A contractor that flies gunnery and air-defence practice at coastal ranges needs an unarmed, reusable jet target aircraft, recovered by parachute from the sea. It sets up each aircraft for one range, whose radio, scoring and control cases differ. Any case must therefore come out without disturbing another. Some ranges also add flat sensors on the starboard shoulder, which need a fairing. A small crew launches, retrieves, washes and turns the aircraft round.

The maker is a medium-sized aircraft equipment firm. It has machining, sheet-metal, welding, plastics, printing, bonding and paint shops, and suppliers for castings, forgings, laminates, textiles, heat treatment, engines and actuators.

| Need | Target or limit |
|---|---|
| Volume | 60 a year |
| Level speed at sea level | 230 m/s |
| Manoeuvre load | 5 g, fully fuelled |
| Flight time at mixed power | 60 min |
| Span; length as stored | 2.0 m; 4.4 m at most |
| Mass without fuel | 175 kg at most |
| Launch cradle | Lets go at 80 m/s; four pins made for sockets 12 mm across and 12 mm deep, two a side, 570 mm apart fore and aft, opposite seats 360 mm apart |
| Equipment | Six sealed cases, 23 kg in all, each 200 × 170 mm and up to 90 mm deep, on four M5 screws at 194 × 160 mm |
| Shoulder sensors | Two, each 200 × 50 × 12 mm |
| Supply | 28 V DC |
| Afloat | 20 h, equipment dry |
| Pickup | By ship's hook or helicopter, with the pickup point above water whatever fuel is left |
| Cost | Airframe below €40,000 without engine, equipment and parachute; all tooling below €50,000 |

**Design reasoning**

**What the flight and the sea ask**

1. **Load cases.** At 230 m/s the dynamic pressure is 0.5 × 1.225 × 230² = 32.4 kPa. The aircraft weighs 158.2 kg dry and carries 49 kg of fuel, so 5 g asks 207.2 × 9.81 × 5 = 10.2 kN of lift. The hardest pull is the opening canopy: I estimate 17.8 kN at 75 m/s, still to be tested.

2. **Body size.** The cradle's seats are 360 mm apart. A 356 mm tube with sockets standing 2 mm proud on each side fits them directly.

**Where the air, fuel and equipment go**

3. **Engine in the tail, intake under the belly.** A nose intake would need a duct through the equipment and the tank. At the belly mouth's 98 cm², it would cost 98 cm² × 909 mm = 9 L of fuel. An engine podded under the body would meet the water first. The air instead runs through a belly duct and up a 140 × 265 mm window, then beneath the parachute bay to a bought 1.07 kN turbojet.

4. **Tank under the wing.** The body itself is the tank wall, from the front bulkhead to the bay bulkhead. The section below the deck is about 684 cm², and 909 mm of it gives 62 L, or about 61 L after the metal. At an estimated mean of 0.8 L/min, an hour takes 48 L.

5. **Fuel pickup in manoeuvres.** A fixed port would uncover in a dive. A weighted flop tube lies in a roofed collector of about 1.7 L, fed through a flapper valve. At an estimated 2.8 L/min that lasts 36 s. Steady inverted flight is given up.

6. **Equipment on both faces of one upright plate.** Six 200 mm cases in a single row need at least 1,200 mm. Three a side fit a rack 832 mm long, and each unscrews outward once the nose, with its aerial leads, is off and its own leads are unplugged. Leads from the front pair to the rear pair would tie in the middle cases if they ran across them, so they pass beneath, 8 mm clear of the ears. A 4 mm O-ring, squeezed into 3 mm, seals the nose.

**Wing and its way into the body**

7. **Area.** The wing is 1.76 m across and about 0.74 m² in area. At 80 m/s it needs a lift coefficient of 2,033 N ÷ (3,920 Pa × 0.74 m²) = 0.70; the stall of its 9% section, trimmed, has still to be worked out.

8. **Two milled shells.** Laminate skins on foam would need moulds, cores and curing time for every set. Two 6061-T6 shells, pocketed to skins of at least 2.5 mm and bonded on the chord plane, need only a program and a jig. Where the pockets start, 1.5 kN m ÷ (280 × 2.5 × 36 mm) gives about 60 MPa, against 240 at yield.

9. **Saddles over baffles.** Each of two saddles takes about 5 kN. On a bare 6 mm deck, 2.5 kN acting 54 mm beyond the saddle's end makes 135 N m. Over 100 mm of plate that is 225 MPa, where metal beside a weld yields near 80. A baffle is therefore welded under each saddle.

**Steering round a hot tailpipe**

10. **Tail.** Level tailplanes at mid-body would need their spar where the tailpipe runs. They sit below it instead, drooped 30°, which also adds side area to the single fin. Their tangs plug 37 mm into one 25 mm yoke, so opposing root moments meet there and not in small screws.

11. **Four servos, no rudder.** The aircraft turns by banking. I take a hinge coefficient of 0.01 per degree.

| Surface | Moment at 230 m/s | Servo: 8 N m rated, 14 peak |
|---|---|---|
| Aileron, 0.0215 m², 80 mm chord | 0.56 N m per degree | Rated to 14°; the full 20° takes 11 N m |
| Elevator, 0.0192 m², 56 mm chord | 0.35 N m per degree | 7 N m at 20° |

    The servos drive the surfaces directly, with no outside linkage. Plastic bushes carry the 10 mm aileron rods, and 4 mm pins carry the outer ends of all four surfaces. At servo peak the 8 mm elevator shaft sees 141 MPa in shear before its pin hole is counted, so it is 17-4PH. The 10 mm aileron rod sees 14,000 ÷ (π × 10³ ÷ 16 − 3 × 10² ÷ 6) = 96 MPa beside its pin hole, so it can be 316, which yields near 120.

**Coming down, floating, being lifted**

12. **Bay doors.** Two leaves on spring hinges open a bay 340 mm long. Suction of a quarter of the dynamic pressure lifts each by about 410 N. One full-width leaf would put nearly twice that on its one hinge and its latches. A flap lets the starboard leaf hold the port one, and a latch pin at each end of the free edge stops the corners lifting. Each latch pulls 200 N rated.

13. **One beam for parachute and crane.** A 40 × 45 mm bar is bolted through the wing into the saddles. The riser's eye stands between its two M8 bolts, so in a straight upward pull the front one takes 17.8 × 85/130 = 11.6 kN. The canopy pulls 17,800 ÷ 9.81 = 1,815 kg, where an M12 eye is rated for 750 kg, so the eye is an M20 rated for 2,000 kg. Its 40 mm collar sets the bar's width. Beside its hole the bar sees 11,600 × 45 ÷ (20 × 45² ÷ 6) = 77 MPa, against 240 at yield. Its 24 mm of thread sees 17,800 ÷ (π × 20 × 24 ÷ 2) = 24 MPa in shear, against about 140. But the opening canopy pulls mostly aft: 17,800 ÷ 2 ÷ 36.6 mm² = 243 MPa of shear on each M8, with tipping on top. A key between beam and wing, not in the model yet, must take it, and the front saddle's welds need a sum for 11.6 kN. The wire pickup loop screws into the same bar.

14. **Float folded in the tail.** A fixed float would add drag and length. The bag is stowed inside the tail cone, and 38 g of CO2 fills its 13.8 L to about 48 kPa. Three nylon screws hold the cone until the bag pushes it off.

**Looms, heat and bought units**

15. The engine loom, the tail loom and the rear latch's lead share a welded conduit, clear of the intake air. Their 115 mm² fills 45% of its grommets. Fuel crosses the intake air in a rigid pipe. An 8 mm insulating sleeve covers the tailpipe. Engine, servos, latches, valves, inflator, parachute and electronics are bought; the power unit has a separate stop battery.

**Making sixty a year**

- Body skin, rings, bulkheads and doors: 5052-H32, laser-cut, rolled where round and, but for the hinged doors, welded.
- Nose shell, rear body and tail cone: spun in two or three stages on simple formers.
- Long belly pans: pressed in cast tools, as their open section releases in one stroke.
- Intake, tail fairing, float housing, shoulder fairing and tips: printed PA12, which needs no tools for bosses and ducts.
- Nose cone: ASA, moulded in a plain two-part tool, so that a range can put an aerial behind it.
- Wing, fin, tailplanes and moving surfaces: milled plate.

**Assembly and service**

1. Weld in the deck from the front and the baffles, collector and bay bulkhead from the rear, then close the deck.
2. Add the rings, front bulkhead, liner, engine frame, saddles, bosses, rack and the centre skin's blind nuts, then leak-test the tank.
3. Fit fuel parts, equipment, latches, wing, servos, beam and cover.
4. Hang the doors, then fit engine, tailpipe and heat sleeve.
5. Slide on the rear body with fin and yoke; add the inflator, elevator servos, tail fairing, tailplanes, the rest of the belly and the float.
6. Close the nose and load the parachute.
7. After each flight, wash, dry and repack, with new nylon screws and gas charge.

**Check against the brief**

| Target | Verdict |
|---|---|
| 60 a year | Processes suit it; assembly is by hand, its hours not yet worked out |
| 230 m/s | To be tested; drag area must stay below 1,070 ÷ 32,400 = 0.033 m², and lower still as thrust falls with speed; a drag sum, with the standing pickup loop, comes first |
| 5 g | To be tested; the wing skins have margin by sum |
| 60 min | To be tested; about 61 L carried |
| Span, length | Met: 1.76 m of 2.0 and 3.95 m of 4.4 |
| Dry mass | Met as drawn: 158.2 kg of 175; drogue, larger float and ballast must share the other 16.8 |
| Cradle pins | Met: 570 and 360 mm, sockets 12 mm across and deep |
| Release at 80 m/s | To be tested |
| Six cases | Missed for leads: no case is moved for another, but taking the nose off unplugs five aerial leads from three cases. In-line plugs on longer leads must part them instead |
| Shoulder sensors | Met for room, 218 mm between bosses and about 80 × 20 mm inside; their fixings and leads are left to the integrator |
| 28 V | Met: generator, battery and users share one 28 V rail |
| 20 h afloat, dry | To be tested |
| Pickup above water | Missed with more than about 2 kg of fuel: the aircraft then stands on its tail and the loop is under water. The float bag and its gas charge must grow; a flotation sum with a full tank has to set their size, and the tail cone may lengthen |
| Cost | Not costed; printing, spinning and simple tools serve it, but quotes must be set against €40,000 and €50,000 |

One weak spot could drop the aircraft. The main canopy must not open above about 75 m/s, though the latches free the doors at any speed. A drogue must come out first and hold it back until a speed switch reads less; the drogue's size, pull and room in the bay have to be worked out.

A second weak spot stays open. Without a nose payload the dry aircraft may be neutral or slightly unstable, so each one is weighed and balanced. A stability sum must set the nose ballast, or larger tailplanes, before release.

The drogue, the larger float, the beam's key and the in-line aerial plugs are not in the model that follows. All four hold up its release.

design.py (build123d, millimetres) builds the pieces and their assembly, and ends with product, the parts list, where each made piece names the folder of its shop programs. Its other words: bodies: what moves as one, the first standing still; joins: how the copies of a body hold; joints: a tree, each at 0 in the pose drawn; after: joints that move first; holds_by: the pair that keeps a setting, or hand, or load; stops: copies that meet at the end of a range; cables: drawn only; order: each copy with the way it comes from, and how far; show: about six seconds of the product at work; in_place: wound, tied or threaded where it sits; yearly: how many are made in a year; spec: the ratings, loads, sizes and flows of such a product; drives: what moves each axis; balances: it walks, flies, swims or balances; tolerances: datums, sizes and fits that matter, by piece. Part 1 of 4:

FILE: design.py
import math
from collections import namedtuple
from functools import cache

from build123d import *


# A station is a distance behind the tip of the nose (y = -station). Heights count from the body's axis.
# A clock angle runs round the body from its top toward starboard (+x).
AXIS_HEIGHT = 325.4
BODY_R, SKIN = 178, 3
INNER_R = BODY_R - SKIN
PLAY = 0.2
PLATE = 8  # rings, bulkheads and rack
RING_R = INNER_R - PLAY
RING_BORE_R = RING_R - PLATE
SEAM = 0.5  # the gap between a cover and its neighbour
CLEARANCE = {2.5: 2.9, 3: 3.4, 4: 4.5, 5: 5.5, 6: 6.6, 8: 9}  # ISO 273, medium
PITCH = {2.5: 0.45, 3: 0.5, 4: 0.7, 5: 0.8, 6: 1, 8: 1.25, 10: 1, 12: 1.75, 14: 1.5, 20: 2.5, 24: 1.5}

# Nose
CONE_JOINT, OGIVE_END, NOSE_JOINT = 350, 1100, 1345
OGIVE_R = 4800
NOSE_ROWS = [(10, 23), (40, 45), (100, 68), (200, 92)]  # station, radius
NOSE_TIP = 0.18  # the rounded tip's share of the cone's outline
CONE_WALL, CONE_LAP = 3.5, 18
NOSE_FRONT, SCARF_END, SCARF_ANGLE, SCARF_R = CONE_JOINT - 34, CONE_JOINT + 8, 9, 30  # the shell's seat for the cone
NOSE_HOLE_R, SPUN_CORNER = 90, 6
NOSE_SCREW_STATION, NOSE_SCREWS = 1308, 8
SEAL_STATION, SEAL_CORD, SEAL_GROOVE, SEAL_LEAD_IN = 1300, 4, (5.4, 2.8), (3, 1.2)  # the O-ring's groove and lead-in: length, depth
TAPE_WIDTH, TAPE = 50, 0.5
BLADE_AERIALS = [(1260, 0), (1040, 180)]  # station, clock angle
WHIP_STATION, BEACON_STATION, PATCH_STATION = 1060, 1150, 965
AERIAL_STUD = 10

# Equipment rack
RACK_FRONT, RACK_HEIGHT, RACK_LOOM, FORMER_R, FORMER_RIM = 540, 270, 1340, 140.5, 35
UNIT_STATIONS, UNIT_STAGGER = (650, 920, 1190), 16
UNIT_LENGTH, UNIT_HEIGHT, UNIT_EAR, UNIT_FOOT = 200, 170, 20, 4
UNIT_HOLES = (160, 194)
UNITS = {"Scoring unit": (0, 1, 80), "Command receiver": (1, 1, 55), "Flight control unit": (2, 1, 90),
         "Battery": (0, -1, 90), "Telemetry unit": (1, -1, 60), "Power unit": (2, -1, 70)}  # place, side, depth

# Centre body with its tank of 61 litres
FRONT_RING = (1295, 1410)
FRONT_BULKHEAD, BAY_BULKHEAD, ENGINE_FRAME = 1372, 2289, 2735  # front faces
BAY_FRONT, REAR_JOINT = 2355, 2695
ARCH, ARCH_ANGLE = (BAY_BULKHEAD + PLATE, 2370), 62
REAR_RING = (2665, ENGINE_FRAME + PLATE)
REAR_SCREW_STATION, REAR_SCREWS = 2714, 16
DECK_TOP, DECK = 65, 6
DECK_OPENING, CLOSING_LAP = (270, 69), 5  # for the torch, ahead of the bay bulkhead
SADDLES, SADDLE_SIZE = (2060, 2190), (216, 30, 15)
BAFFLES = (1720, *SADDLES)
AIR_WINDOW, AIR_WINDOW_WIDTH = (2390, 2655), 140
SOCKET_STATIONS, BOSS_D, BOSS_LENGTH, BOSS_PROUD = (1765, 2335), 25, 20, 2
SOCKET_D, SOCKET_DEPTH = 12, 12
FILLER = (1810, 118)  # station, clock angle
VENT = (110, 1560)  # x, station
JUNCTION, JUNCTION_SIZE, JUNCTION_HOLES = (-30, 110), (110, 40, 50), 130  # x, height
LOOM_HOLE, LOOM_HOLE_D = (-79, 127), 30
LOOM_DROP = 2345
TUBE_END = REAR_RING[1] + 4  # of the tubes that are welded through the engine frame
CONDUIT, CONDUIT_D, CONDUIT_FRONT = (145, 256), 28, 2385  # radius, clock angle
COVER_SCREWS = [(station, angle) for station in (1395, 2318) for angle in (-48, -12, 12, 48)]

# Fuel feed: a collector behind the last baffle, a flop tube in it, and a rigid pipe to the engine frame
FLOOR_PORT, FLOOR_PORT_HEIGHT = (40, 12), -162
COLLECTOR_TOP, COLLECTOR_VENT = -90, (3, 15)  # the vent's diameter and its distance from the bulkhead
CHECK_WIDTH, CHECK_PLATE, CHECK_RIVETS = 48, (-8, 27), (14, 21)  # heights from the middle of the port
FLAPPER, FLAPPER_PIVOT, FLAPPER_PIN, FLAPPER_LEAN, FLAPPER_OPEN = (43, 22), (14, 3.5), 2, 10, 35
VALVE_HEIGHT, VALVE_LENGTH = -135, 82
FLOP_PORT, FLOP_HEAD, FLOP_HOSE, FLOP_WEIGHT_D = 24, (30, 14), (7, 5), 20
FLOP_BEND, FLOP_DROOP, FLOP_GRIP = 30, 30, 12
FUEL_PIPE_D, FUEL_PIPE_WALL, PIPE_SOCKET, PIPE_END_PLAY, UNION_HEAD = 10, 1, 20, 0.25, 16
VALVE_STATION = ARCH[0] + FLOP_HEAD[1]
FUEL_PIPE = (VALVE_STATION + VALVE_LENGTH - PIPE_SOCKET + PIPE_END_PLAY, ENGINE_FRAME + PIPE_SOCKET - PIPE_END_PLAY)

# Parachute bay
SILL_ANGLE, DOOR_OPEN = 49, 140
DOOR_GAP = 0.3  # degrees
HINGE_R, KNUCKLE_R, HINGE_STOP_R, LEAF, LEAF_ANGLE = 182, 3.6, 10, 1, 6.5
HINGE_LENGTH, KNUCKLES, HINGE_RIVETS, RIVET_PITCH, RIVET_ANGLE, RIVET_D = 300, 15, 5, 65, 4.4, 3
BAY_MIDDLE = (BAY_FRONT + REAR_JOINT) / 2
FLAP, FLAP_ANGLES, FLAP_SHEET = (2388, 2662), (-19, 10), 2
LINER_FLOOR, LINER_KNEE, LINER_SLOPE, LINER_BEND, LINER_RISE = -70, 2547, 64, 6, 248
LINER_SHEET, LINER_PLAY = 4, 0.3
LATCH, LATCH_STROKE, LATCH_PIN, KEEPER_STATION, KEEPER = (22, 148), 12, 8, 2376, 6
REAR_KEEPER_STATION, KEEPER_PLAY = 2675, 2
KEEPER_SLOT = (REAR_KEEPER_STATION - KEEPER_PLAY, REAR_KEEPER_STATION + KEEPER + KEEPER_PLAY), (2, 16)  # in the rear ring: stations, clock angles
GUIDE, GUIDE_D, GUIDE_THREAD, GUIDE_BORE = (REAR_KEEPER_STATION + KEEPER + KEEPER_PLAY + 1, TUBE_END), 20, 15, 10
GUIDE_BUSH = (GUIDE_BORE + 0.08, 15)  # across the bush, a press fit, and across its flange
REAR_SOLENOID, SOLENOID_NOSE = (32, 46), (14, 12)  # diameter, length
LATCH_D, LATCH_GAP = REAR_SOLENOID[0], 4  # the front latch's case, and its distance from the keeper
CLIP, CLIP_SCREW, CLIP_FOOT, CLIP_RISE = (128, 300), 11.5, 1.6, 4.3  # radius and clock angle of the lead that it holds
PACK_FRONT, PACK_TOP, PACK_WIDTH = 2390, 55, 250
RISER_ANGLE, RISER_NOTCH = -24, (44, 2312)

# Flying surfaces. A panel runs along its own x; lead and trail are the stations of its edges at x0 and x1.
Panel = namedtuple("Panel", "x0 x1 lead0 lead1 trail0 trail1 thickness edge")  # thickness and trailing edge over the chord
SECTION = [(0, 0), (0, 0.36), (0.12, 0.58), (0.42, 0.62), (0.72, 0.40)]  # Bezier poles of a symmetric section
WING = Panel(0, 860, 1937, 2010, 2462, 2335, 0.09, 0.006)
TAILPLANE = Panel(0, 355, 3305, 3393, 3510, 3493, 0.095, 0.012)
FIN = Panel(112, 375, 3275, 3473, 3513, 3546, 0.09, 0.016)
WING_HEIGHT, WING_TIP, TAIL_TIP = 100, 20, 8
WING_SKIN, CUTTER_CORNER = 2.5, 5.5
WING_BAYS = [(115, 286), (292, 468), (474, 650), (656, 830)]
WING_CELLS, WING_CELL_END, CELL_CORNER = [(0.09, 0.3), (0.32, 0.64), (0.66, 1)], 2256, 9
WING_BOLT_X, WING_SEAT, WING_PAD, SPOT_FACE = 90, 20, 19, 22
WING_NOTCH, ROOT_X = (88, 2255), {1: 149, -1: 159}
WING_DOWEL, DOWEL_LENGTH = (55, 2125), 40  # reamed through both shells
TIP_SCREWS, TIP_SCREW_DROP, TIP_SEAT = (2087, 2188), 5, 8
AILERON_HINGE, AILERON_ROOT, AILERON_GAP, AILERON_POSE, THROW = 2275, 590, 2, 12, 20
ROD_D, BUSH_D, BUSH_LENGTH, BUSH_FLANGE = 10, 12, 10, (18, 1)
ROD_IN_SURFACE, PIN_IN_SURFACE, LEAD_IN = 36, 20, 0.5
TIP_PIN, TIP_PIN_LENGTH, TIP_PIN_DEPTH = 4, 20, 12
TAIL_ROOT, DROOP = (78, -140), 30
ELEVATOR_HINGE, ELEVATOR_ROOT, ELEVATOR_RAKE, SHAFT_D = 3445, 9, 10, 8
TANG, TANG_SCREWS, PANEL_INSET = (-48, 3390), (-40, -26), -6
TAIL_TIP_SCREWS = (3413, 3428)
FIN_FOOT, FIN_SCREW_FRONT, FIN_SCREW_PITCH, FIN_SCREW_COUNT = 60, 3305, 27, 6
FIN_SCREWS = [FIN_SCREW_FRONT + k * FIN_SCREW_PITCH for k in range(FIN_SCREW_COUNT)]
SERVO_SIZE, SERVO_AXIS, SERVO_HOLES, HUB_LENGTH = (36, 28, 64), 14, [(-29, 42), (-7, 42)], 16
HUB_PIN_TURN = {ROD_D: 0, SHAFT_D: 90}  # the way from which each pin is driven
AILERON_SERVO_X, ELEVATOR_SERVO_X = 62, -25
TAIL_BULKHEAD = ELEVATOR_HINGE - SERVO_SIZE[1] / 2 - PLATE
YOKE, YOKE_WIDTH, YOKE_HEIGHTS, YOKE_ARCH_R, YOKE_GAP = 25, 148, (-163, -76), 48, 2
YOKE_SLOT, YOKE_MOUTH, YOKE_LEAD_IN, TANG_PLAY, TANG_FILLET = 16, -11, 1, 0.1, 1
YOKE_SCREWS, YOKE_DOWEL, YOKE_DOWEL_SIZE = [(56, -103), (46, -151)], (55, -87), (6, 24)  # x, height

# Lifting beam and what stands on it
BEAM, BEAM_SIZE = (1865, 2215), (40, 45)
BEAM_TOP = WING_HEIGHT + WING_PAD + BEAM_SIZE[1]
EYE_STATIONS, LOOP_STATION = (1895, 2105), 2012
ROPE_D, STALK_D, TERMINAL_D, TERMINAL_HEIGHT = 7, 11, 18, 80
FERRULE, STALK = 70, [(62, 215), (135, 300)]  # forward, up
EYE = [(215, 430), (310, 530), (400, 550), (480, 490), (490, 425), (420, 372), (270, 335)]
BLISTER_ANGLE, BLISTER_JOINT, BLISTER_WALL = 31, 1650, 2.5
BLISTER_SCREWS, BLISTER_BOSS = ((1545, 1625), (1680, 1920, 2150)), 12  # from inside, in holes that let the nylon grow
BLISTER_ROWS = [(1455, 8, 2), (1475, 24, 10), (1520, 38, 19), (1590, 44, 24), (BLISTER_JOINT, 44, 24),
                (2160, 44, 24), (2195, 43, 20), (2220, 41, 11), (2235, 38, 1)]  # station, half width, height

# Rear body and engine
TAPER_START, TAPER_R, TAPER_ANGLE, BODY_END, EXHAUST_R = 2745, 1800, 9.7, 3620, 42
REAR_VENT, ACCESS_D = (3070, 22), 16
ENGINE_ROWS = [(2715, 68), (2743, 68), (2743, 105), (2775, 105), (2800, 136), (3010, 136), (3120, 100), (3200, 52), (3200, 38.1), (3225, 38.1)]
ENGINE_BORE = [(3225, 34), (3150, 36), (2800, 56), (2722, 60)]
ENGINE_BOLT_R, ENGINE_BOLTS, ENGINE_LUG = 151, 6, (26, 10)
ENGINE_LEADS = (126, 2792)  # radius and station at which the fuel hose and the loom meet the engine
TAILPIPE, TAILPIPE_D, TAILPIPE_WALL, TAILPIPE_SCREW = (3201, 3624), 80, 1.5, 3213
SHIELD, SHIELD_WALL, SHIELD_BAND, SHIELD_BAND_INSET = (3220, 3610), 8, (8, 0.5), 30

# Belly: station, half width, bottom, top, lower and upper corner radius
BELLY_ROWS = [(2000, 72, -270, -187, 42, 22), (2060, 86, -285, -176, 52, 22), (2230, 100, -288, -120, 68, 22), (2460, 108, -280, -90, 82, 22),
              (2695, 110, -271, -80, 90, 22), (3000, 102, -255, -60, 90, 24), (3290, 85, -237, -25, 80, 36), (3420, 80, -229, -22, 76, 48),
              (3540, 77, -221, -34, 74, 60), (3670, 75, -209, -56, 73, 72)]
BELLY_JOINTS, BELLY_WALL = (2000, 2230, 2695, 3290, 3540, 3670), 3
BELLY_SCREWS = {"Intake": [(2150, 28), (2205, 28)], "Tail fairing": [(3330, 42), (3490, 50)]}  # station, angle from the keel
PAN_SHEET, PAN_GAP, PAN_FILLET, PAN_FLANGE, PAN_TRIM = 2, 1.1, 8, 18, 15  # the flange lies on the rivet nuts' heads and a bead of sealant
PAN_SCREWS = {"Intake duct": (2260, 130, 4), "Aft fairing": (2775, 120, 5)}  # first station, pitch, number a side
BELLY_SEAT, BELLY_BOSS, BELLY_BORE, ROOF_WINDOW = 5, 18, 11, 130
NUT_HOLE, NUT_HEAD = 7, (10, 1)
TAIL_LOOM, TAIL_LOOM_HOLE, TAIL_LOOM_D, DUCT_WALL_INSET = (-40, -198), (0, -118), 22, 12
TAIL_LOOM_EXIT = (2780, 205)  # station and clock angle at which it leaves the rear body, behind the duct
HOUSING_LAP, HOUSING_SCREW_HEIGHT, HOUSING_STEP = 22, -125, (3610, -95)
HOUSING_PLAY, HOUSING_FLOOR, INSERT_LENGTH, INFLATOR_HEIGHT = 0.3, 4, 8, -195
GAS_PORT, GAS_PORT_HEIGHT, GAS_WAY = 5, -182, (8, 70)  # the fitting's thread; diameter and depth of the nozzle's bore
GAS_FITTING, HOSE_COIL = (6, 17), (3485, 25)  # lengths of thread and body; station and radius of the hose's spare turn

# Float bag and tail cone: distance along the bag's axis, radius
FLOAT_FOOT, FLOAT_RISE, NECK_R, FABRIC = (3600, -150), 35, 18, 1
BAG_NECK, BAG_END = (-12, 14), 685
BAG_ROWS = [(60, 30), (120, 47), (220, 70), (360, 91), (520, 101), (620, 92)]
TAIL_CONE_LENGTH, TAIL_CONE_TIP, TAIL_CONE_SLOPES, TAIL_CONE_SHEET, TAIL_CONE_LAP = 280, 13, (17, 9), 1.5, 20
STOWED_HEIGHT, LUG_ANGLES, LUG_ARC = -134.5, (75, 180, 285), 16  # the stowed cone's axis, and the housing's lugs round it
LUG_BORE_R, LUG_ROOT, LUG_REACH = 65, 20, 12
SHEAR_SCREW, SHEAR_INSERT = (2.5, 6), (3.5, 4)  # diameter, length

LOW, HIGH = (Align.CENTER, Align.CENTER, Align.MIN), (Align.CENTER, Align.CENTER, Align.MAX)
SIDES = (1, -1)


def sin(degrees):
    return math.sin(math.radians(degrees))


def cos(degrees):
    return math.cos(math.radians(degrees))


def clock(r, angle):
    return r * sin(angle), r * cos(angle)


def across(station):
    """The plane square to the body at a station; its normal points aft."""
    return Plane.XZ.offset(station)


def nose_r(station):
    return BODY_R - OGIVE_R + math.sqrt(OGIVE_R**2 - max(OGIVE_END - station, 0) ** 2)


def nose_slope(station):
    return math.degrees(math.asin(max(OGIVE_END - station, 0) / OGIVE_R))


def rear_slope(station):
    return min(math.degrees(math.asin(max(station - TAPER_START, 0) / TAPER_R)), TAPER_ANGLE)


def rear_r(station):
    slope = rear_slope(station)
    return BODY_R - TAPER_R * (1 - cos(slope)) - max(station - TAPER_START - TAPER_R * sin(slope), 0) * sin(slope) / cos(slope)


def belly_row(station):
    """The belly's sizes at any station, on a smooth curve through the rows."""
    k = min(max(sum(row[0] <= station for row in BELLY_ROWS) - 1, 0), len(BELLY_ROWS) - 2)
    before, a, b, after = (BELLY_ROWS[min(max(k + step, 0), len(BELLY_ROWS) - 1)] for step in (-1, 0, 1, 2))
    run = b[0] - a[0]
    t = (station - a[0]) / run
    return [(1 + 2 * t) * (1 - t) ** 2 * a[i] + t * t * (3 - 2 * t) * b[i] + t * (1 - t) ** 2 * run * (b[i] - before[i]) / (b[0] - before[0])
            - t * t * (1 - t) * run * (after[i] - a[i]) / (after[0] - a[0]) for i in range(1, 6)]


def flange_angle(station, run=0.0):
    """The angle from the keel of a point on a pan's flange, a run beyond its fillet."""
    r = rear_r(station) + PAN_GAP + PAN_SHEET
    return math.degrees(math.asin((belly_row(station)[0] + PAN_FILLET) / (r + PAN_FILLET)) + run / r)


def on_skin(station, angle, lift=0.0):
    """A place on the outside of the body, z pointing out."""
    x, z = clock(min(nose_r(station), rear_r(station)), angle)
    return Pos(x, -station, z) * Rot(0, angle, 0) * Rot(rear_slope(station) - nose_slope(station), 0, 0) * Pos(0, 0, lift)


def sunk(d, r):
    """How far a flat round face of diameter d stands off a hollow skin of radius r."""
    return r - math.sqrt(r * r - d * d / 4)


def bores(places, d, depth):
    """Through holes that start just outside each place."""
    return [Solid.make_cylinder(d / 2, depth + 2, Plane(place * Pos(0, 0, -depth))) for place in places]


def lead_ins(places, d):
    """The chamfers at the mouths of holes."""
    return [Solid.make_cone(d / 2 - 1, d / 2 + LEAD_IN, 1 + LEAD_IN, Plane(place * Pos(0, 0, -1 - LEAD_IN))) for place in places]


def tapped(places, d, depth):
    """Blind tapped holes, with the tap drill running on below the thread."""
    return [solid for place in places for solid in (*bores([place], d, depth), *drilled([place], d - PITCH[d], depth + 4 * PITCH[d]))]


def drilled(places, d, depth):
    """Blind holes that end in the drill's point."""
    outline = Wire.make_polygon([(0, 0, 2), (d / 2, 0, 2), (d / 2, 0, -depth), (0, 0, -depth - 0.3 * d)])
    return [place * Solid.revolve(Face(outline), 360, Axis.Z) for place in places]


def band(r, thickness, stations, angles=(0, 360)):
    """Rolled sheet of outer radius r between two stations and two clock angles."""
    corners = [(0, -stations[0], r), (0, -stations[1], r), (0, -stations[1], r - thickness), (0, -stations[0], r - thickness)]
    return Solid.revolve(Face(Wire.make_polygon(corners)).rotate(Axis.Y, angles[0]), angles[1] - angles[0], Axis.Y)


# ---------------------------------------------------------------- sections of the flying surfaces

def edges_at(panel, x):
    share = (x - panel.x0) / (panel.x1 - panel.x0)
    return panel.lead0 + share * (panel.lead1 - panel.lead0), panel.trail0 + share * (panel.trail1 - panel.trail0)


def poles(panel):
    return [(along, high * panel.thickness) for along, high in SECTION] + [(1, panel.edge / 2)]


def section_point(panel, t):
    return [sum(math.comb(5, k) * t**k * (1 - t) ** (5 - k) * pole[i] for k, pole in enumerate(poles(panel))) for i in (0, 1)]


def half_thickness(panel, x, station):
    lead, trail = edges_at(panel, x)
    low, high = 0, 1
    for _ in range(40):
        t = (low + high) / 2
        low, high = (t, high) if lead + section_point(panel, t)[0] * (trail - lead) < station else (low, t)
    return section_point(panel, low)[1] * (trail - lead)


def aerofoil(panel, x, sides=SIDES, slim=1.0, lead_back=0.0, trail_in=0.0):
    """The section at x: both sides, or one side closed along the chord."""
    lead, trail = edges_at(panel, abs(x) if panel is WING else x)
    lead, trail = lead + lead_back, trail - trail_in
    curves = [[Vector(x, -lead - along * (trail - lead), side * slim * high * (trail - lead)) for along, high in poles(panel)] for side in sides]
    ends = [curves[0][-1], curves[1][-1]] if len(sides) == 2 else [curves[0][-1], Vector(x, -trail, 0), curves[0][0]]
    return Face(Wire([*(Edge.make_bezier(*curve) for curve in curves), *(Edge.make_line(a, b) for a, b in zip(ends, ends[1:]))]))


def control_sizes(panel, hinge, x):
    """Nose radius, chord behind the hinge and half the trailing edge of a control surface."""
    lead, trail = edges_at(panel, x)
    return half_thickness(panel, x, hinge), trail - hinge, panel.edge * (trail - lead) / 2


def control_section(panel, hinge, x):
    """A round nose about the hinge, and flat flanks."""
    r, chord, edge = control_sizes(panel, hinge, x)
    turn = math.degrees(math.atan2(edge, chord) + math.acos(r / math.hypot(chord, edge)))
    corners = [(x, -r * cos(turn), r * sin(turn)), (x, -chord, edge), (x, -chord, -edge), (x, -r * cos(turn), -r * sin(turn))]
    nose = [Edge.make_tangent_arc((x, r, 0), (0, 0, way), corner) for way, corner in ((-1, corners[3]), (1, corners[0]))]
    return Face(Wire([*nose, *(Edge.make_line(a, b) for a, b in zip(corners, corners[1:]))]))


def hinge_gap(panel, hinge, x):
    """The station at which a panel ends ahead of its control surface."""
    return hinge - half_thickness(panel, x, hinge) - 1.5


def outboard(x, station, z=0.0):
    """A place on a rib face, z pointing along the span."""
    return Location((x, -station, z), (0, 90, 0))


def inboard(x, station, z=0.0):
    return Location((x, -station, z), (0, -90, 0))


def facing(x, station, z, way):
    """A place on a bulkhead, z pointing forward (1) or aft (-1)."""
    return Location((x, -station, z), (-90 * way, 0, 0))


# ---------------------------------------------------------------- places

AIRFRAME = Pos(0, 0, AXIS_HEIGHT)
SPUN = Rot(90, 0, 0)  # a spun shell's own z runs aft
NOSE_AT = Pos(0, -NOSE_FRONT, 0) * SPUN
REAR_AT = Pos(0, -BODY_END, 0) * Rot(-90, 0, 0)
WING_AT = Pos(0, 0, WING_HEIGHT)
HAND = {1: Location(), -1: Rot(0, 180, 0)}  # the port copy is the starboard one turned over
TAIL_AT = {side: Pos(side * TAIL_ROOT[0], 0, TAIL_ROOT[1]) * Rot(0, side * DROOP, 0) * HAND[side] for side in SIDES}
AILERON_AT = {side: Pos(0, -AILERON_HINGE, WING_HEIGHT) * Rot(-side * AILERON_POSE, 0, 0) * HAND[side] for side in SIDES}
ELEVATOR_AT = {side: TAIL_AT[side] * Pos(0, -ELEVATOR_HINGE, 0) for side in SIDES}
AILERON_SERVO_AT = {side: Pos(side * AILERON_SERVO_X, -AILERON_HINGE, WING_HEIGHT) * Rot(0, 0, 90 - 90 * side) for side in SIDES}
ELEVATOR_SERVO_AT = {side: ELEVATOR_AT[side] * Pos(ELEVATOR_SERVO_X, 0, 0) * Rot(90 + 90 * side, 0, 0) for side in SIDES}
FIN_AT = Rot(0, -90, 0)
FLOAT_AT = Pos(0, -FLOAT_FOOT[0], FLOAT_FOOT[1]) * Rot(90 - FLOAT_RISE, 0, 0)
BAG_AT = [FLOAT_AT * Rot(0, 0, turn) * Location(Plane(origin=(0, 0, 0), x_dir=(0, 0, 1), z_dir=(0, 1, 0))) for turn in (0, 180)]
TAIL_CONE_AT = FLOAT_AT * Pos(0, 0, BAG_END + TAIL_CONE_LENGTH) * Rot(180, 0, 0)
TAIL_CONE_RIM = TAIL_CONE_LENGTH + TAIL_CONE_SHEET * sin(TAIL_CONE_SLOPES[1])  # its inner edge, which butts on the housing
STOWED_CONE_AT = facing(0, BELLY_JOINTS[5] + TAIL_CONE_RIM, STOWED_HEIGHT, 1)
GAS_PORT_AT = facing(0, BELLY_JOINTS[4] + SEAM / 2, GAS_PORT_HEIGHT, 1)
BAY_SIDE = {side: Pos(0, -BAY_MIDDLE, 0) * Rot(0, 0, 90 - 90 * side) * Pos(0, BAY_MIDDLE, 0) for side in SIDES}
HINGE_X, HINGE_Z = clock(HINGE_R, SILL_ANGLE)
SWUNG = {side: Pos(side * HINGE_X, 0, HINGE_Z) * Rot(0, side * DOOR_OPEN, 0) * Pos(-side * HINGE_X, 0, -HINGE_Z) for side in SIDES}
DOOR_AT = {side: SWUNG[side] * BAY_SIDE[side] for side in SIDES}
SPLIT_ANGLE = math.degrees(math.acos(WING_HEIGHT / BODY_R))
WING_SLOT_END = BAY_BULKHEAD - 2

NOSE_SCREW_AT = [on_skin(NOSE_SCREW_STATION, (k + 0.5) * 360 / NOSE_SCREWS) for k in range(NOSE_SCREWS)]
REAR_SCREW_AT = [on_skin(REAR_SCREW_STATION, (k + 0.5) * 360 / REAR_SCREWS) for k in range(REAR_SCREWS)]
COVER_SCREW_AT = [on_skin(*place) for place in COVER_SCREWS]
AERIAL_AT = [on_skin(*place) for place in (*BLADE_AERIALS, (WHIP_STATION, 0), (BEACON_STATION, 0), (PATCH_STATION, 0))]
BLISTER_SCREW_AT = [on_skin(station, BLISTER_ANGLE) for stations in BLISTER_SCREWS for station in stations]
SOCKET_AT = [on_skin(station, 90 * side) for station in SOCKET_STATIONS for side in SIDES]
BELLY_AT = {name: [on_skin(station, 180 - side * angle) for station, angle in rows for side in SIDES] for name, rows in BELLY_SCREWS.items()}
FLANGE_AT = {name: [on_skin(station, 180 - side * flange_angle(station, PAN_FLANGE / 2)) for station in range(first, first + pitch * count, pitch) for side in SIDES]
             for name, (first, pitch, count) in PAN_SCREWS.items()}
CENTRE_NUT_AT, REAR_NUT_AT = BELLY_AT["Intake"] + FLANGE_AT["Intake duct"], FLANGE_AT["Aft fairing"] + BELLY_AT["Tail fairing"]
RIVET_STATIONS = [BAY_MIDDLE + (k - (HINGE_RIVETS - 1) / 2) * RIVET_PITCH for k in range(HINGE_RIVETS)]
SILL_RIVET_AT = [on_skin(station, SILL_ANGLE + RIVET_ANGLE, LEAF) for station in RIVET_STATIONS]
DOOR_RIVET_AT = [on_skin(station, SILL_ANGLE - RIVET_ANGLE, LEAF) for station in RIVET_STATIONS]
FIN_SCREW_AT = [on_skin(station, 0) * Rot(180, 0, 0) for station in FIN_SCREWS]
ACCESS_AT = [on_skin(station - 2.06 * rear_r(station) * sin(TAPER_ANGLE) / cos(TAPER_ANGLE), 180) for station in FIN_SCREWS]
ENGINE_BOLT_XZ = [clock(ENGINE_BOLT_R, (k + 0.5) * 360 / ENGINE_BOLTS) for k in range(ENGINE_BOLTS)]
CONDUIT_XZ = clock(*CONDUIT)
CLIP_AT = Rot(0, CLIP[1] - 90, 0) * facing(CLIP[0] + CLIP_SCREW, REAR_RING[1], 0, -1)
CHECK_VALVE_AT = facing(0, BAFFLES[-1] + SKIN / 2, FLOOR_PORT_HEIGHT, -1)
BAFFLE_RIVET_AT = [facing(side * CHECK_RIVETS[0], SKIN / 2, FLOOR_PORT_HEIGHT + CHECK_RIVETS[1], -1) for side in SIDES]
TAILPIPE_SCREW_AT = [Pos(0, -TAILPIPE_SCREW, 0) * Rot(0, 45 + 90 * k, 0) * Pos(0, 0, TAILPIPE_D / 2) for k in range(4)]
WING_BOLT_XY = [(x, -station) for station in SADDLES for x in (-WING_BOLT_X, WING_BOLT_X)]
BEAM_BOLT_XY = [(0, -station) for station in SADDLES]
UNIT_AT = {name: outboard(PLATE / 2, UNIT_STATIONS[k]) if side > 0 else inboard(-PLATE / 2, UNIT_STATIONS[k] + UNIT_STAGGER) for name, (k, side, _) in UNITS.items()}
UNIT_HOLE_AT = [at * Pos(u * UNIT_HOLES[1] / 2, v * UNIT_HOLES[0] / 2, 0) for at in UNIT_AT.values() for u in SIDES for v in SIDES]
JUNCTION_HOLE_AT = [facing(JUNCTION[0] + side * JUNCTION_HOLES / 2, FRONT_BULKHEAD + PLATE, JUNCTION[1], -1) for side in SIDES]
TANG_HOLE_AT = [facing(x, TAIL_BULKHEAD, 0, 1) for x in TANG_SCREWS]
YOKE_SCREW_AT = [facing(side * x, TAIL_BULKHEAD, z, 1) for x, z in YOKE_SCREWS for side in SIDES]
YOKE_DOWEL_AT = [facing(side * YOKE_DOWEL[0], TAIL_BULKHEAD, YOKE_DOWEL[1], 1) for side in SIDES]
HOUSING_SCREW_STATION = BELLY_JOINTS[4] - HOUSING_LAP / 2


def servo_holes(servos, way):
    """Where the servos' screws enter their bulkhead."""
    spots = [(at * Pos(x, 0, z)).position for at in servos.values() for x, z in SERVO_HOLES]
    return [facing(p.X, -p.Y + way * SERVO_SIZE[1] / 2, p.Z, way) for p in spots]


AILERON_SERVO_HOLE_AT, ELEVATOR_SERVO_HOLE_AT = servo_holes(AILERON_SERVO_AT, 1), servo_holes(ELEVATOR_SERVO_AT, -1)


# ---------------------------------------------------------------- nose

def nose_wall(depth):
    """The nose shell's profile as (radius, z), depth under its outside, from the front hole to the rear rim."""
    corner, slope = SPUN_CORNER + SKIN, nose_slope(SCARF_END)
    steep = slope + SCARF_ANGLE
    axis = Vector(BODY_R - OGIVE_R, OGIVE_END - NOSE_FRONT)
    knee = axis + Vector(cos(slope), -sin(slope)) * (OGIVE_R - SCARF_R)
    foot = knee + Vector(cos(steep), -sin(steep)) * (SCARF_R - corner)
    centre = foot - Vector(sin(steep), cos(steep)) * ((foot.Y - corner) / cos(steep))
    bend, scarf, ogive = ([about + Vector(cos(a), -sin(a)) * (r - depth) for a in (first, (first + last) / 2, last)]
                          for about, r, first, last in ((centre, corner, 90, steep), (knee, SCARF_R, steep, slope), (axis, OGIVE_R, slope, 0)))
    return [Edge.make_line((NOSE_HOLE_R, depth), bend[0]), Edge.make_three_point_arc(*bend), Edge.make_line(bend[2], scarf[0]), Edge.make_three_point_arc(*scarf),
            Edge.make_three_point_arc(*ogive), Edge.make_line(ogive[2], (BODY_R - depth, NOSE_JOINT - NOSE_FRONT))]


def between(outer, inner):
    """The face between two profiles, in the plane XZ."""
    ends = [Edge.make_line(outer[0] @ 0, inner[0] @ 0), Edge.make_line(outer[-1] @ 1, inner[-1] @ 1)]
    return Plane.XZ * Face(Wire([*outer, *inner, *ends]))


def make_nose_cone():
    slope, seat = nose_slope(CONE_JOINT), nose_wall(-PLAY)[2]
    tangents, way = [(1, 0), (sin(slope), cos(slope))], seat % 0
    lap = [seat @ 0 + Vector(0, NOSE_FRONT) + way * ((station - NOSE_FRONT - (seat @ 0).Y) / way.Y) for station in (CONE_JOINT - CONE_LAP, CONE_JOINT)]
    outside = Spline((0, 0), *[(r, station) for station, r in NOSE_ROWS], (nose_r(CONE_JOINT), CONE_JOINT), tangents=tangents, tangent_scalars=(1, 1))
    wall = [outside @ share + (outside % share).rotate(Axis.Z, 90) * CONE_WALL for share in (0.03, 0.07, 0.12, 0.2, 0.3, 0.45, 0.6, 0.75)]
    inside = Spline((0, CONE_WALL), *wall, lap[0], tangents=tangents, tangent_scalars=(1, 1))
    outer, inner = ([curve.edge().trim(0, NOSE_TIP), curve.edge().trim(NOSE_TIP, 1)] for curve in (outside, inside))
    with BuildPart() as cone:
        revolve(between(outer, [*inner, Edge.make_line(*lap)]), Axis.Z, clean=False)
    return cone.part


def nose_shell_holes():
    return [(NOSE_AT.inverse() * at, d) for places, d in ((NOSE_SCREW_AT, CLEARANCE[5]), (AERIAL_AT, AERIAL_STUD + 0.5)) for at in places]


def make_nose_shell():
    with BuildPart() as shell:
        revolve(between(nose_wall(0), nose_wall(SKIN)), Axis.Z)
        with Locations((0, 0, NOSE_JOINT - NOSE_FRONT)):
            Cone(INNER_R, INNER_R + SEAL_LEAD_IN[1], SEAL_LEAD_IN[0], align=HIGH, mode=Mode.SUBTRACT)
        add([hole for at, d in nose_shell_holes() for hole in bores([at], d, 2 * SKIN)], mode=Mode.SUBTRACT)
    return shell.part


def make_rack():
    with BuildPart() as rack:
        with BuildSketch(Plane.YZ):
            with Locations((-(RACK_FRONT + FRONT_BULKHEAD) / 2, 0)):
                Rectangle(FRONT_BULKHEAD - RACK_FRONT, RACK_HEIGHT)
            with Locations(*[(-station - UNIT_STAGGER / 2, 0) for station in UNIT_STATIONS]):
                RectangleRounded(UNIT_LENGTH, UNIT_HEIGHT - 30, 25, mode=Mode.SUBTRACT)
            with Locations((-RACK_LOOM, 0)):
                Circle(LOOM_HOLE_D / 2, mode=Mode.SUBTRACT)
        extrude(amount=PLATE / 2, both=True)
        add(bores(UNIT_HOLE_AT, 5, PLATE), mode=Mode.SUBTRACT)
    return rack.part


def make_rack_former():
    """Steadies the rack's front end in the nose shell."""
    with BuildPart() as former:
        with BuildSketch(across(RACK_FRONT - PLATE)):
            Circle(FORMER_R)
            Circle(FORMER_R - FORMER_RIM, mode=Mode.SUBTRACT)
            Rectangle(FORMER_RIM, RACK_HEIGHT)
        extrude(amount=PLATE)
    return former.part


# ---------------------------------------------------------------- centre body

def wing_slot(side, up):
    """What the wing takes out of the cover (up = 1) or of the skin (up = -1) on one side."""
    r, middle = (INNER_R if up > 0 else BODY_R), SPLIT_ANGLE + (-6 if up > 0 else 4)
    lead = edges_at(WING, 0.8 * r)[0] - 2
    plane = Plane(Rot(0, side * middle, 0) * Pos(0, 0, BODY_R - SKIN / 2))

    def spot(station, rise):
        angle = math.degrees(math.acos((WING_HEIGHT + up * rise) / r))
        return side * (BODY_R - SKIN / 2) * sin(angle - middle), -station

    stations = [lead + (WING_SLOT_END - lead) * share for share in (0.015, 0.05, 0.12, 0.25, 0.45, 0.7, 1)]
    curve = [spot(lead, 3), *(spot(station, half_thickness(WING, 0.7 * r, station) + 1.2) for station in stations)]
    with BuildPart() as slot:
        with BuildSketch(plane):
            with BuildLine():
                Spline(*curve)
                Polyline(curve[-1], spot(WING_SLOT_END, -12), spot(lead, -12), curve[0])
            make_face()
        extrude(amount=2 * SKIN, both=True)
    return slot.part


def make_centre_skin():
    with BuildPart() as skin:
        add(band(BODY_R, SKIN, (NOSE_JOINT, REAR_JOINT), (SILL_ANGLE + DOOR_GAP, 360 - SILL_ANGLE - DOOR_GAP)))
        add(band(BODY_R + 1, SKIN + 2, (NOSE_JOINT - 1, BAY_FRONT), (-SPLIT_ANGLE, SPLIT_ANGLE)), mode=Mode.SUBTRACT)
        add([wing_slot(side, -1) for side in SIDES], mode=Mode.SUBTRACT)
        add(band(BODY_R + 1, SKIN + 2, AIR_WINDOW, (180 - AIR_WINDOW_ANGLE, 180 + AIR_WINDOW_ANGLE)), mode=Mode.SUBTRACT)
        add(bores([*SOCKET_AT, on_skin(*FILLER)], BOSS_D, 2 * SKIN), mode=Mode.SUBTRACT)
        add(bores(CENTRE_NUT_AT, NUT_HOLE, 2 * SKIN), mode=Mode.SUBTRACT)
        add(bores([BAY_SIDE[side] * at for side in SIDES for at in SILL_RIVET_AT], RIVET_D + 0.1, 2 * SKIN), mode=Mode.SUBTRACT)
    return skin.part


def ring(stations, angles, screws):
    with BuildPart() as hoop:
        add(band(RING_R, PLATE, stations, angles))
        add(bores(screws, 5, SKIN + PLATE + 1), mode=Mode.SUBTRACT)
    return hoop.part

def make_front_ring():
    """The nose's O-ring lies ahead of the screws."""
    with BuildPart() as hoop:
        add(ring(FRONT_RING, (0, 360), NOSE_SCREW_AT + COVER_SCREW_AT[:4]))
        add(band(RING_R + 1, SEAL_GROOVE[1] + 1, [SEAL_STATION - side * SEAL_GROOVE[0] / 2 for side in SIDES]), mode=Mode.SUBTRACT)
    return hoop.part


def make_rear_ring():
    """The doors close on its ledge, and the rear keeper passes the slot in it."""
    with BuildPart() as hoop:
        add(ring(REAR_RING, (0, 360), REAR_SCREW_AT))
        add(band(RING_R + 1, PLATE + 2, *KEEPER_SLOT), mode=Mode.SUBTRACT)
    return hoop.part


def riser_notch():
    half = math.degrees(RISER_NOTCH[0] / 2 / BODY_R)
    return band(BODY_R + 1, SKIN + PLATE + 3, (RISER_NOTCH[1], ARCH[1] + 1), (RISER_ANGLE - half, RISER_ANGLE + half))


def make_bay_arch():
    """Takes the top cover's rear screws, and is the ledge that the doors close on."""
    with BuildPart() as arch:
        add(ring(ARCH, (-ARCH_ANGLE, ARCH_ANGLE), COVER_SCREW_AT[4:]))
        add(riser_notch(), mode=Mode.SUBTRACT)
    return arch.part


def bulkhead(station, r, holes, threads):
    """A round plate with plain holes (x, z, d) and tapped ones (place, d)."""
    with BuildPart() as plate:
        with BuildSketch(across(station)):
            Circle(r)
            for x, z, d in holes:
                with Locations((x, z)):
                    Circle(d / 2, mode=Mode.SUBTRACT)
        extrude(amount=PLATE)
        add([hole for at, d in threads for hole in bores([at], d, PLATE + 1)], mode=Mode.SUBTRACT)
    return plate.part


FRONT_BULKHEAD_THREADS = [(at, 5) for at in JUNCTION_HOLE_AT]
BAY_BULKHEAD_THREADS = [*((at, 5) for at in AILERON_SERVO_HOLE_AT), (facing(0, ARCH[0], VALVE_HEIGHT, -1), FLOP_PORT), (facing(LATCH[0], ARCH[0], LATCH[1] - 22, -1), 5),
                        (facing(LATCH[0] - 24, ARCH[0], LATCH[1], -1), 5)]
UNION_AT = facing(0, REAR_RING[1], VALVE_HEIGHT, -1)
ENGINE_FRAME_THREADS = [*((facing(x, REAR_RING[1], z, -1), 6) for x, z in ENGINE_BOLT_XZ), (UNION_AT, 14), (CLIP_AT, 5)]


def make_front_bulkhead():
    return bulkhead(FRONT_BULKHEAD, RING_BORE_R - PLAY, [(*JUNCTION, 25)], FRONT_BULKHEAD_THREADS)


def make_bay_bulkhead():
    return bulkhead(BAY_BULKHEAD, RING_R, [(*LOOM_HOLE, LOOM_HOLE_D)], BAY_BULKHEAD_THREADS)


def make_engine_frame():
    holes = [(0, 0, 2 * ENGINE_ROWS[0][1] + 0.6), (*CONDUIT_XZ, CONDUIT_D + 2 * PLAY), (*LATCH, GUIDE_D + 2 * PLAY)]
    return bulkhead(ENGINE_FRAME, RING_BORE_R - PLAY, holes, ENGINE_FRAME_THREADS)


def half_width(r, z):
    return math.sqrt(r * r - z * z)


def make_tank_deck():
    """Passes the loads of the saddles to the two baffles that are welded under them."""
    narrow, wide = half_width(RING_BORE_R - PLAY, DECK_TOP), half_width(RING_R, DECK_TOP)
    side = [(narrow, -FRONT_BULKHEAD - PLATE), (narrow, -FRONT_RING[1] - PLAY), (wide, -FRONT_RING[1] - PLAY), (wide, -BAY_BULKHEAD)]
    with BuildPart() as deck:
        with BuildSketch(Plane.XY.offset(DECK_TOP - DECK)):
            Polygon(*[(-x, y) for x, y in side], *side[::-1], align=None)
            with Locations((VENT[0], -VENT[1])):
                Circle(BOSS_D / 2 + PLAY, mode=Mode.SUBTRACT)
            with Locations((0, -BAY_BULKHEAD)):
                RectangleRounded(DECK_OPENING[0], 2 * DECK_OPENING[1], DECK, mode=Mode.SUBTRACT)
        extrude(amount=DECK)
    return deck.part


def make_tank_closing_plate():
    """Welded over the deck's opening once the seams beneath it are done."""
    with BuildPart() as plate:
        with BuildSketch(Plane.XY.offset(DECK_TOP)):
            with Locations((0, -BAY_BULKHEAD)):
                Rectangle(DECK_OPENING[0] + 2 * CLOSING_LAP, DECK_OPENING[1] + CLOSING_LAP, align=(Align.CENTER, Align.MIN))
        extrude(amount=SKIN)
    return plate.part


def make_tank_baffle():
    with BuildPart() as baffle:
        with BuildSketch(across(-SKIN / 2)):
            Circle(RING_R)
            with Locations((0, DECK_TOP - DECK)):
                Rectangle(2 * BODY_R, BODY_R, align=(Align.CENTER, Align.MIN), mode=Mode.SUBTRACT)
            with Locations((-75, -40), (75, -40)):
                Circle(45, mode=Mode.SUBTRACT)
            with Locations((-45, DECK_TOP - DECK), (45, DECK_TOP - DECK)):  # air passes above, fuel below
                Circle(18, mode=Mode.SUBTRACT)
            with Locations((0, FLOOR_PORT_HEIGHT)):
                SlotOverall(*FLOOR_PORT, mode=Mode.SUBTRACT)
        extrude(amount=SKIN)
        add(bores(BAFFLE_RIVET_AT, RIVET_D + 0.1, 2 * SKIN), mode=Mode.SUBTRACT)
    return baffle.part


def make_collector_roof():
    """Keeps fuel round the flop tube in a dive and under negative g."""
    with BuildPart() as roof:
        with BuildSketch(Plane.XY.offset(COLLECTOR_TOP - SKIN)):
            with Locations((0, -BAY_BULKHEAD)):
                Rectangle(2 * half_width(RING_R, COLLECTOR_TOP - SKIN), BAY_BULKHEAD - BAFFLES[-1] - SKIN / 2, align=(Align.CENTER, Align.MIN))
            with Locations((0, COLLECTOR_VENT[1] - BAY_BULKHEAD)):
                Circle(COLLECTOR_VENT[0] / 2, mode=Mode.SUBTRACT)
        extrude(amount=SKIN)
    return roof.part


def make_fuel_pipe():
    """Lies captive between the O-ring sockets of the fuel valve and the union."""
    return make_sleeve(FUEL_PIPE_D, FUEL_PIPE_D - 2 * FUEL_PIPE_WALL, FUEL_PIPE[1] - FUEL_PIPE[0], LEAD_IN)


def make_loom_conduit():
    """Takes the looms from the parachute bay to the engine bay, shut off from the engine's air."""
    return make_sleeve(CONDUIT_D, TAIL_LOOM_D, TUBE_END - CONDUIT_FRONT)


def make_wing_saddle():
    with BuildPart() as saddle:
        Box(*SADDLE_SIZE, align=LOW)
        with GridLocations(WING_BOLT_X, 0, 3, 1):
            Hole(8 / 2)
    return saddle.part


def make_launcher_socket():
    with BuildPart() as socket:
        Cylinder(BOSS_D / 2, BOSS_LENGTH, align=HIGH)
        add(drilled([Location()], SOCKET_D, SOCKET_DEPTH), mode=Mode.SUBTRACT)
    return socket.part


def make_tank_boss():
    """M14 x 1.5 port."""
    with BuildPart() as boss:
        Cylinder(BOSS_D / 2, BOSS_LENGTH, align=HIGH)
        Hole(14 / 2)
    return boss.part


def make_top_cover():
    seam = math.degrees(2 * SEAM / BODY_R)
    with BuildPart() as cover:
        add(band(BODY_R, SKIN, (NOSE_JOINT + SEAM, BAY_FRONT - SEAM), (seam - SPLIT_ANGLE, SPLIT_ANGLE - seam)))
        add([*(wing_slot(side, 1) for side in SIDES), riser_notch()], mode=Mode.SUBTRACT)
        with BuildSketch(Plane.XY.offset(BEAM_TOP)):
            with Locations(*[(0, -station) for station in EYE_STATIONS]):
                SlotOverall(80, 42, rotation=90)
            with Locations((0, -LOOP_STATION)):
                Circle(TERMINAL_D / 2 + 4)
        extrude(amount=BODY_R, mode=Mode.SUBTRACT)
        add(bores(COVER_SCREW_AT, CLEARANCE[5], 2 * SKIN), mode=Mode.SUBTRACT)
        add(bores(BLISTER_SCREW_AT, CLEARANCE[6], 2 * SKIN), mode=Mode.SUBTRACT)
    return cover.part


def blister_body(rows, wall):
    sections = []
    for station, half, height in rows:
        half, top = half - wall, BODY_R + height - wall
        foot = BODY_R - 14 - wall
        left, right = [[(side * half, foot), (side * half, top - 2), (side * half * 0.8, top), (0, top)] for side in (-1, 1)]
        curve = Edge.make_bezier(*[(x, -station, z) for x, z in (*left[:3], (0, top + 3), *right[2::-1])])
        sections.append(Wire([curve, Edge.make_line(curve @ 1, curve @ 0)]))
    return sections


def blister(runs, room, stations):
    with BuildPart() as hollow:
        add(Solid.make_loft(blister_body(room, BLISTER_WALL), ruled=True))
        with Locations(*[on_skin(station, 0) for station in stations]):
            Cylinder(BLISTER_BOSS / 2, 80, mode=Mode.SUBTRACT)
    with BuildPart() as fairing:
        for rows in runs:
            add(Solid.make_loft(blister_body(rows, 0)))
        add(hollow.part, mode=Mode.SUBTRACT)
        add(Solid.make_cylinder(BODY_R, BODY_END, Plane.XZ), mode=Mode.SUBTRACT)
        add(bores([on_skin(station, 0) * Rot(180, 0, 0) for station in stations], 6, INSERT_LENGTH + 2), mode=Mode.SUBTRACT)
    return fairing.part


def make_shoulder_fairing_nose():
    return blister([BLISTER_ROWS[:5]], [*BLISTER_ROWS[2:4], (BLISTER_JOINT - BLISTER_WALL, *BLISTER_ROWS[4][1:])], BLISTER_SCREWS[0])


def make_shoulder_fairing():
    """The length that the printer holds"""
    return blister([BLISTER_ROWS[4:6], BLISTER_ROWS[5:]], [(BLISTER_JOINT + BLISTER_WALL, *BLISTER_ROWS[4][1:]), *BLISTER_ROWS[5:7]], BLISTER_SCREWS[1])


# ---------------------------------------------------------------- parachute bay

def liner_ramp():
    """The plane of the ramp's underside, its origin where the bend ends."""
    r = LINER_BEND + LINER_SHEET
    return Plane(Pos(0, -LINER_KNEE - r * sin(LINER_SLOPE), LINER_FLOOR + LINER_BEND - r * cos(LINER_SLOPE)) * Rot(-LINER_SLOPE, 0, 0))


def liner_edge():
    """Half widths of the ramp, by the distance up it."""
    foot, r = liner_ramp().origin.Z, RING_R - LINER_PLAY
    runs = [LINER_RISE * k / 10 for k in range(11)]
    widths = [min(half_width(r, foot + run * sin(LINER_SLOPE) + lift) for lift in (0, LINER_SHEET * cos(LINER_SLOPE))) for run in runs]
    return [(LINER_WIDTH / 2, 0), *zip(widths[1:], runs[1:])]


def liner_tongue():
    """The ends and the crown of the arc by which the ramp reaches into the rear ring: x, and the distance up it."""
    r, top = RING_BORE_R - PLAY, liner_ramp().origin.Z + LINER_RISE * sin(LINER_SLOPE) + LINER_SHEET * cos(LINER_SLOPE)
    return [(-half_width(r, top), LINER_RISE), (0, LINER_RISE + (r - top) / sin(LINER_SLOPE)), (half_width(r, top), LINER_RISE)]


def ramp_hole():
    """Where the conduit passes the ramp: x, the distance up it, and the two half axes."""
    (x, z), r, lean = CONDUIT_XZ, CONDUIT_D / 2 + PLAY, LINER_SHEET / 2 * cos(LINER_SLOPE)
    return x, (z - liner_ramp().origin.Z - lean) / sin(LINER_SLOPE), r, (r + lean) / sin(LINER_SLOPE)


LINER_WIDTH = 2 * half_width(RING_R, LINER_FLOOR - LINER_SHEET)
AIR_WINDOW_ANGLE = math.degrees(math.asin(AIR_WINDOW_WIDTH / 2 / BODY_R))


def make_bay_liner():
    """Floor and rear wall of the bay; the engine's air passes beneath it."""
    edge = [(x, -run) for x, run in liner_edge()]
    hole_x, hole_run, *half_axes = ramp_hole()
    with BuildPart() as liner:
        with BuildSketch(Plane.XY.offset(LINER_FLOOR - LINER_SHEET)):
            with Locations((0, -(ARCH[0] + LINER_KNEE) / 2)):
                Rectangle(LINER_WIDTH, LINER_KNEE - ARCH[0])
            with Locations((0, -LOOM_DROP)):
                Circle(TAIL_LOOM_D / 2, mode=Mode.SUBTRACT)
        extrude(amount=LINER_SHEET)
        with BuildSketch(across(LINER_KNEE)):
            with Locations((0, LINER_FLOOR - LINER_SHEET / 2)):
                Rectangle(LINER_WIDTH, LINER_SHEET)
        revolve(axis=Axis((0, -LINER_KNEE, LINER_FLOOR + LINER_BEND), (-1, 0, 0)), revolution_arc=LINER_SLOPE)
        with BuildSketch(liner_ramp()):
            with BuildLine():
                tongue = ThreePointArc(*[(x, -run) for x, run in liner_tongue()])
                Polyline(tongue @ 1, *edge[::-1], *[(-x, y) for x, y in edge], tongue @ 0)
            make_face()
            with Locations((hole_x, -hole_run)):
                Ellipse(*half_axes, mode=Mode.SUBTRACT)
        extrude(amount=LINER_SHEET)
    return liner.part


def make_bay_door():
    with BuildPart() as door:
        add(band(BODY_R, SKIN, (BAY_FRONT + 2 * SEAM, REAR_JOINT - 2 * SEAM), (DOOR_GAP, SILL_ANGLE - DOOR_GAP)))
        add(bores(DOOR_RIVET_AT, RIVET_D + 0.1, 2 * SKIN), mode=Mode.SUBTRACT)
    return door.part


def make_door_flap():
    """On the port door: the starboard door shuts over it and holds it down."""
    with BuildPart() as flap:
        add(band(INNER_R, FLAP_SHEET, FLAP, FLAP_ANGLES))
    return flap.part


def make_latch_keeper():
    with BuildPart() as keeper:
        with BuildSketch(across(KEEPER_STATION)):
            with Locations((LATCH[0], LATCH[1] + 20)):
                SlotOverall(66, 26, rotation=90)
            Circle(INNER_R, mode=Mode.INTERSECT)
            with Locations(LATCH):
                Circle(LATCH_PIN / 2 + 0.5, mode=Mode.SUBTRACT)
        extrude(amount=KEEPER)
    return keeper.part


def make_latch_guide():
    """Carries the rear plunger from the engine frame to its keeper; M14 x 1.5 for its solenoid."""
    with BuildPart() as guide:
        Cylinder(GUIDE_D / 2, GUIDE[1] - GUIDE[0], align=HIGH)
        Hole(GUIDE_BORE / 2)
        add(tapped([Location()], SOLENOID_NOSE[0], GUIDE_THREAD), mode=Mode.SUBTRACT)
    return guide.part


# ---------------------------------------------------------------- wing

def rounded_outline(corners, round_these, radius=CUTTER_CORNER):
    """A flat outline with the cutter's radius at the corners named."""
    face = Face(Wire.make_polygon(corners))
    face = face if face.normal_at().Z > 0 else -face
    return face.fillet_2d(radius, [face.vertices().sort_by_distance((*corners[k], 0))[0] for k in round_these]) if round_these else face


def wing_cutouts(up):
    """The room for the body and the servos, and for the ailerons."""
    aft, x = -WING.trail0 - 20, AILERON_ROOT - AILERON_GAP
    side = [(WING_NOTCH[0], -WING_NOTCH[1]), (WING_NOTCH[0], 1 - WING_SLOT_END), (ROOT_X[up], 1 - WING_SLOT_END), (ROOT_X[up], aft)]
    middle = rounded_outline([*side, *[(-a, b) for a, b in side[::-1]]], (0, 2, 5, 7))
    slot = [(x, -hinge_gap(WING, AILERON_HINGE, x) + 1.5), (WING.x1 + 5, -hinge_gap(WING, AILERON_HINGE, WING.x1)), (WING.x1 + 5, aft), (x, aft)]
    return [middle, *(rounded_outline([(hand * a, b) for a, b in slot], (0,)) for hand in SIDES)]


def wing_cells():
    """The pockets between the ribs and spars of the starboard side: corners and depth."""
    cells = []
    for bay in WING_BAYS:
        for front, rear in WING_CELLS:
            corners = [(x, edges_at(WING, x)[0] * (1 - share) + WING_CELL_END * share) for x, share in zip((*bay, *bay[::-1]), (front, front, rear, rear))]
            depth = min(half_thickness(WING, x, station) for x, station in corners) - WING_SKIN
            cells.append(([(x, -station) for x, station in corners], math.floor(2 * depth) / 2))
    return cells


def wing_tip_holes(up):
    return [HAND[-up] * outboard(WING.x1, station, -TIP_SCREW_DROP) for station in TIP_SCREWS]


def wing_dowel_holes(up):
    return [Location((side * WING_DOWEL[0], -WING_DOWEL[1], 0), (90 + 90 * up, 0, 0)) for side in SIDES]


def wing_seats(up):
    """Flats for the lifting beam and the washers above, for the saddles below."""
    with BuildSketch(Plane.XY.offset(WING_PAD if up > 0 else -WING_SEAT)) as seats:
        if up > 0:
            with Locations((0, -(WING.lead0 + WING_NOTCH[1]) / 2 - 10)):
                RectangleRounded(BEAM_SIZE[0] + 2 * PLAY, WING_NOTCH[1] - WING.lead0, CUTTER_CORNER)
            with Locations(*WING_BOLT_XY):
                Circle(SPOT_FACE / 2)
        else:
            with Locations(*BEAM_BOLT_XY):
                RectangleRounded(SADDLE_SIZE[0] + 2 * CUTTER_CORNER, SADDLE_SIZE[1] + 2 * PLAY, CUTTER_CORNER)
    return seats.sketch


def wing_shell(up):
    with BuildPart() as shell:
        loft([aerofoil(WING, x, (up,)) for x in (-WING.x1, 0, WING.x1)], ruled=True)
        extrude(wing_cutouts(up), amount=40, both=True, mode=Mode.SUBTRACT)
        add([Solid.extrude(rounded_outline([(side * x, y) for x, y in corners], range(4), CELL_CORNER), (0, 0, up * depth))
             for corners, depth in wing_cells() for side in SIDES], mode=Mode.SUBTRACT)
        with Locations(outboard(0, AILERON_HINGE)):
            Cylinder(BUSH_D / 2, 2 * AILERON_ROOT, mode=Mode.SUBTRACT)
        extrude(wing_seats(up), amount=10, dir=(0, 0, up), mode=Mode.SUBTRACT)
        with Locations(*WING_BOLT_XY, *BEAM_BOLT_XY):
            Cylinder(CLEARANCE[8] / 2, 60, mode=Mode.SUBTRACT)
        add([*tapped(wing_tip_holes(up), 5, 14), *bores(wing_dowel_holes(up), 6, DOWEL_LENGTH)], mode=Mode.SUBTRACT)
    return shell.part


def make_upper_wing_shell():
    return wing_shell(1)


def make_lower_wing_shell():
    return wing_shell(-1)


def make_wing_tip():
    rows = [(0, 1, 0, 0), (0.4, 0.98, 2, 0), (0.75, 0.86, 10, 3), (1, 0.62, 26, 12)]  # share of the width, of the thickness; edges drawn in
    screws = [outboard(WING.x1 + TIP_SEAT, station, -TIP_SCREW_DROP) for station in TIP_SCREWS]
    with BuildPart() as tip:
        loft([aerofoil(WING, WING.x1 + share * WING_TIP, SIDES, *rest) for share, *rest in rows])
        add([*bores(screws, CLEARANCE[5], TIP_SEAT + 1), *bores([at * Pos(0, 0, WING_TIP) for at in screws], 9.5, WING_TIP)], mode=Mode.SUBTRACT)
        add(bores([inboard(WING.x1, AILERON_HINGE)], TIP_PIN + 0.3, 10), mode=Mode.SUBTRACT)
    return tip.part


def control_holes(root, tip, rod, pin):
    """Blind holes for the drive rod and the outer pivot, and the cross pin's hole: place, diameter, depth."""
    return [(inboard(root, 0), rod, ROD_IN_SURFACE + 2), (outboard(tip, 0), TIP_PIN, TIP_PIN_DEPTH + 1), (Pos(root + PIN_IN_SURFACE, 0, rod + 3), pin, 2 * rod + 5)]


AILERON_SPAN, ELEVATOR_SPAN = (AILERON_ROOT, WING.x1 - 1), (ELEVATOR_ROOT, TAILPLANE.x1 - 1)
AILERON_HOLES, ELEVATOR_HOLES = control_holes(*AILERON_SPAN, ROD_D, 3), control_holes(*ELEVATOR_SPAN, SHAFT_D, 2.5)


def control_bores(holes):
    """The holes, and the lead-in at the mouth of the rod's."""
    mouth, rod, _ = holes[0]
    return [*(solid for at, d, depth in holes for solid in drilled([at], d, depth)), Solid.make_cone(rod / 2 - 1, rod / 2 + LEAD_IN + 1, LEAD_IN + 2, Plane(mouth * Pos(0, 0, -LEAD_IN - 1)))]


def make_aileron():
    with BuildPart() as aileron:
        loft([control_section(WING, AILERON_HINGE, x) for x in AILERON_SPAN], ruled=True)
        add(control_bores(AILERON_HOLES), mode=Mode.SUBTRACT)
    return aileron.part


def drive_rod(d, servo, root, pin):
    """Pinned in the servo's hub and in the control surface."""
    start, end = servo + 2, root + ROD_IN_SURFACE
    with BuildPart() as rod:
        with Locations(outboard(start, 0)):
            Cylinder(d / 2 - 0.02, end - start, align=LOW)
        with Locations((root + PIN_IN_SURFACE, 0, 0), Location((servo + HUB_LENGTH / 2 + 1, 0, 0), (HUB_PIN_TURN[d], 0, 0))):
            Cylinder(pin / 2, 2 * d, mode=Mode.SUBTRACT)
    return rod.part


def make_aileron_rod():
    return drive_rod(ROD_D, AILERON_SERVO_X, AILERON_ROOT, 3)
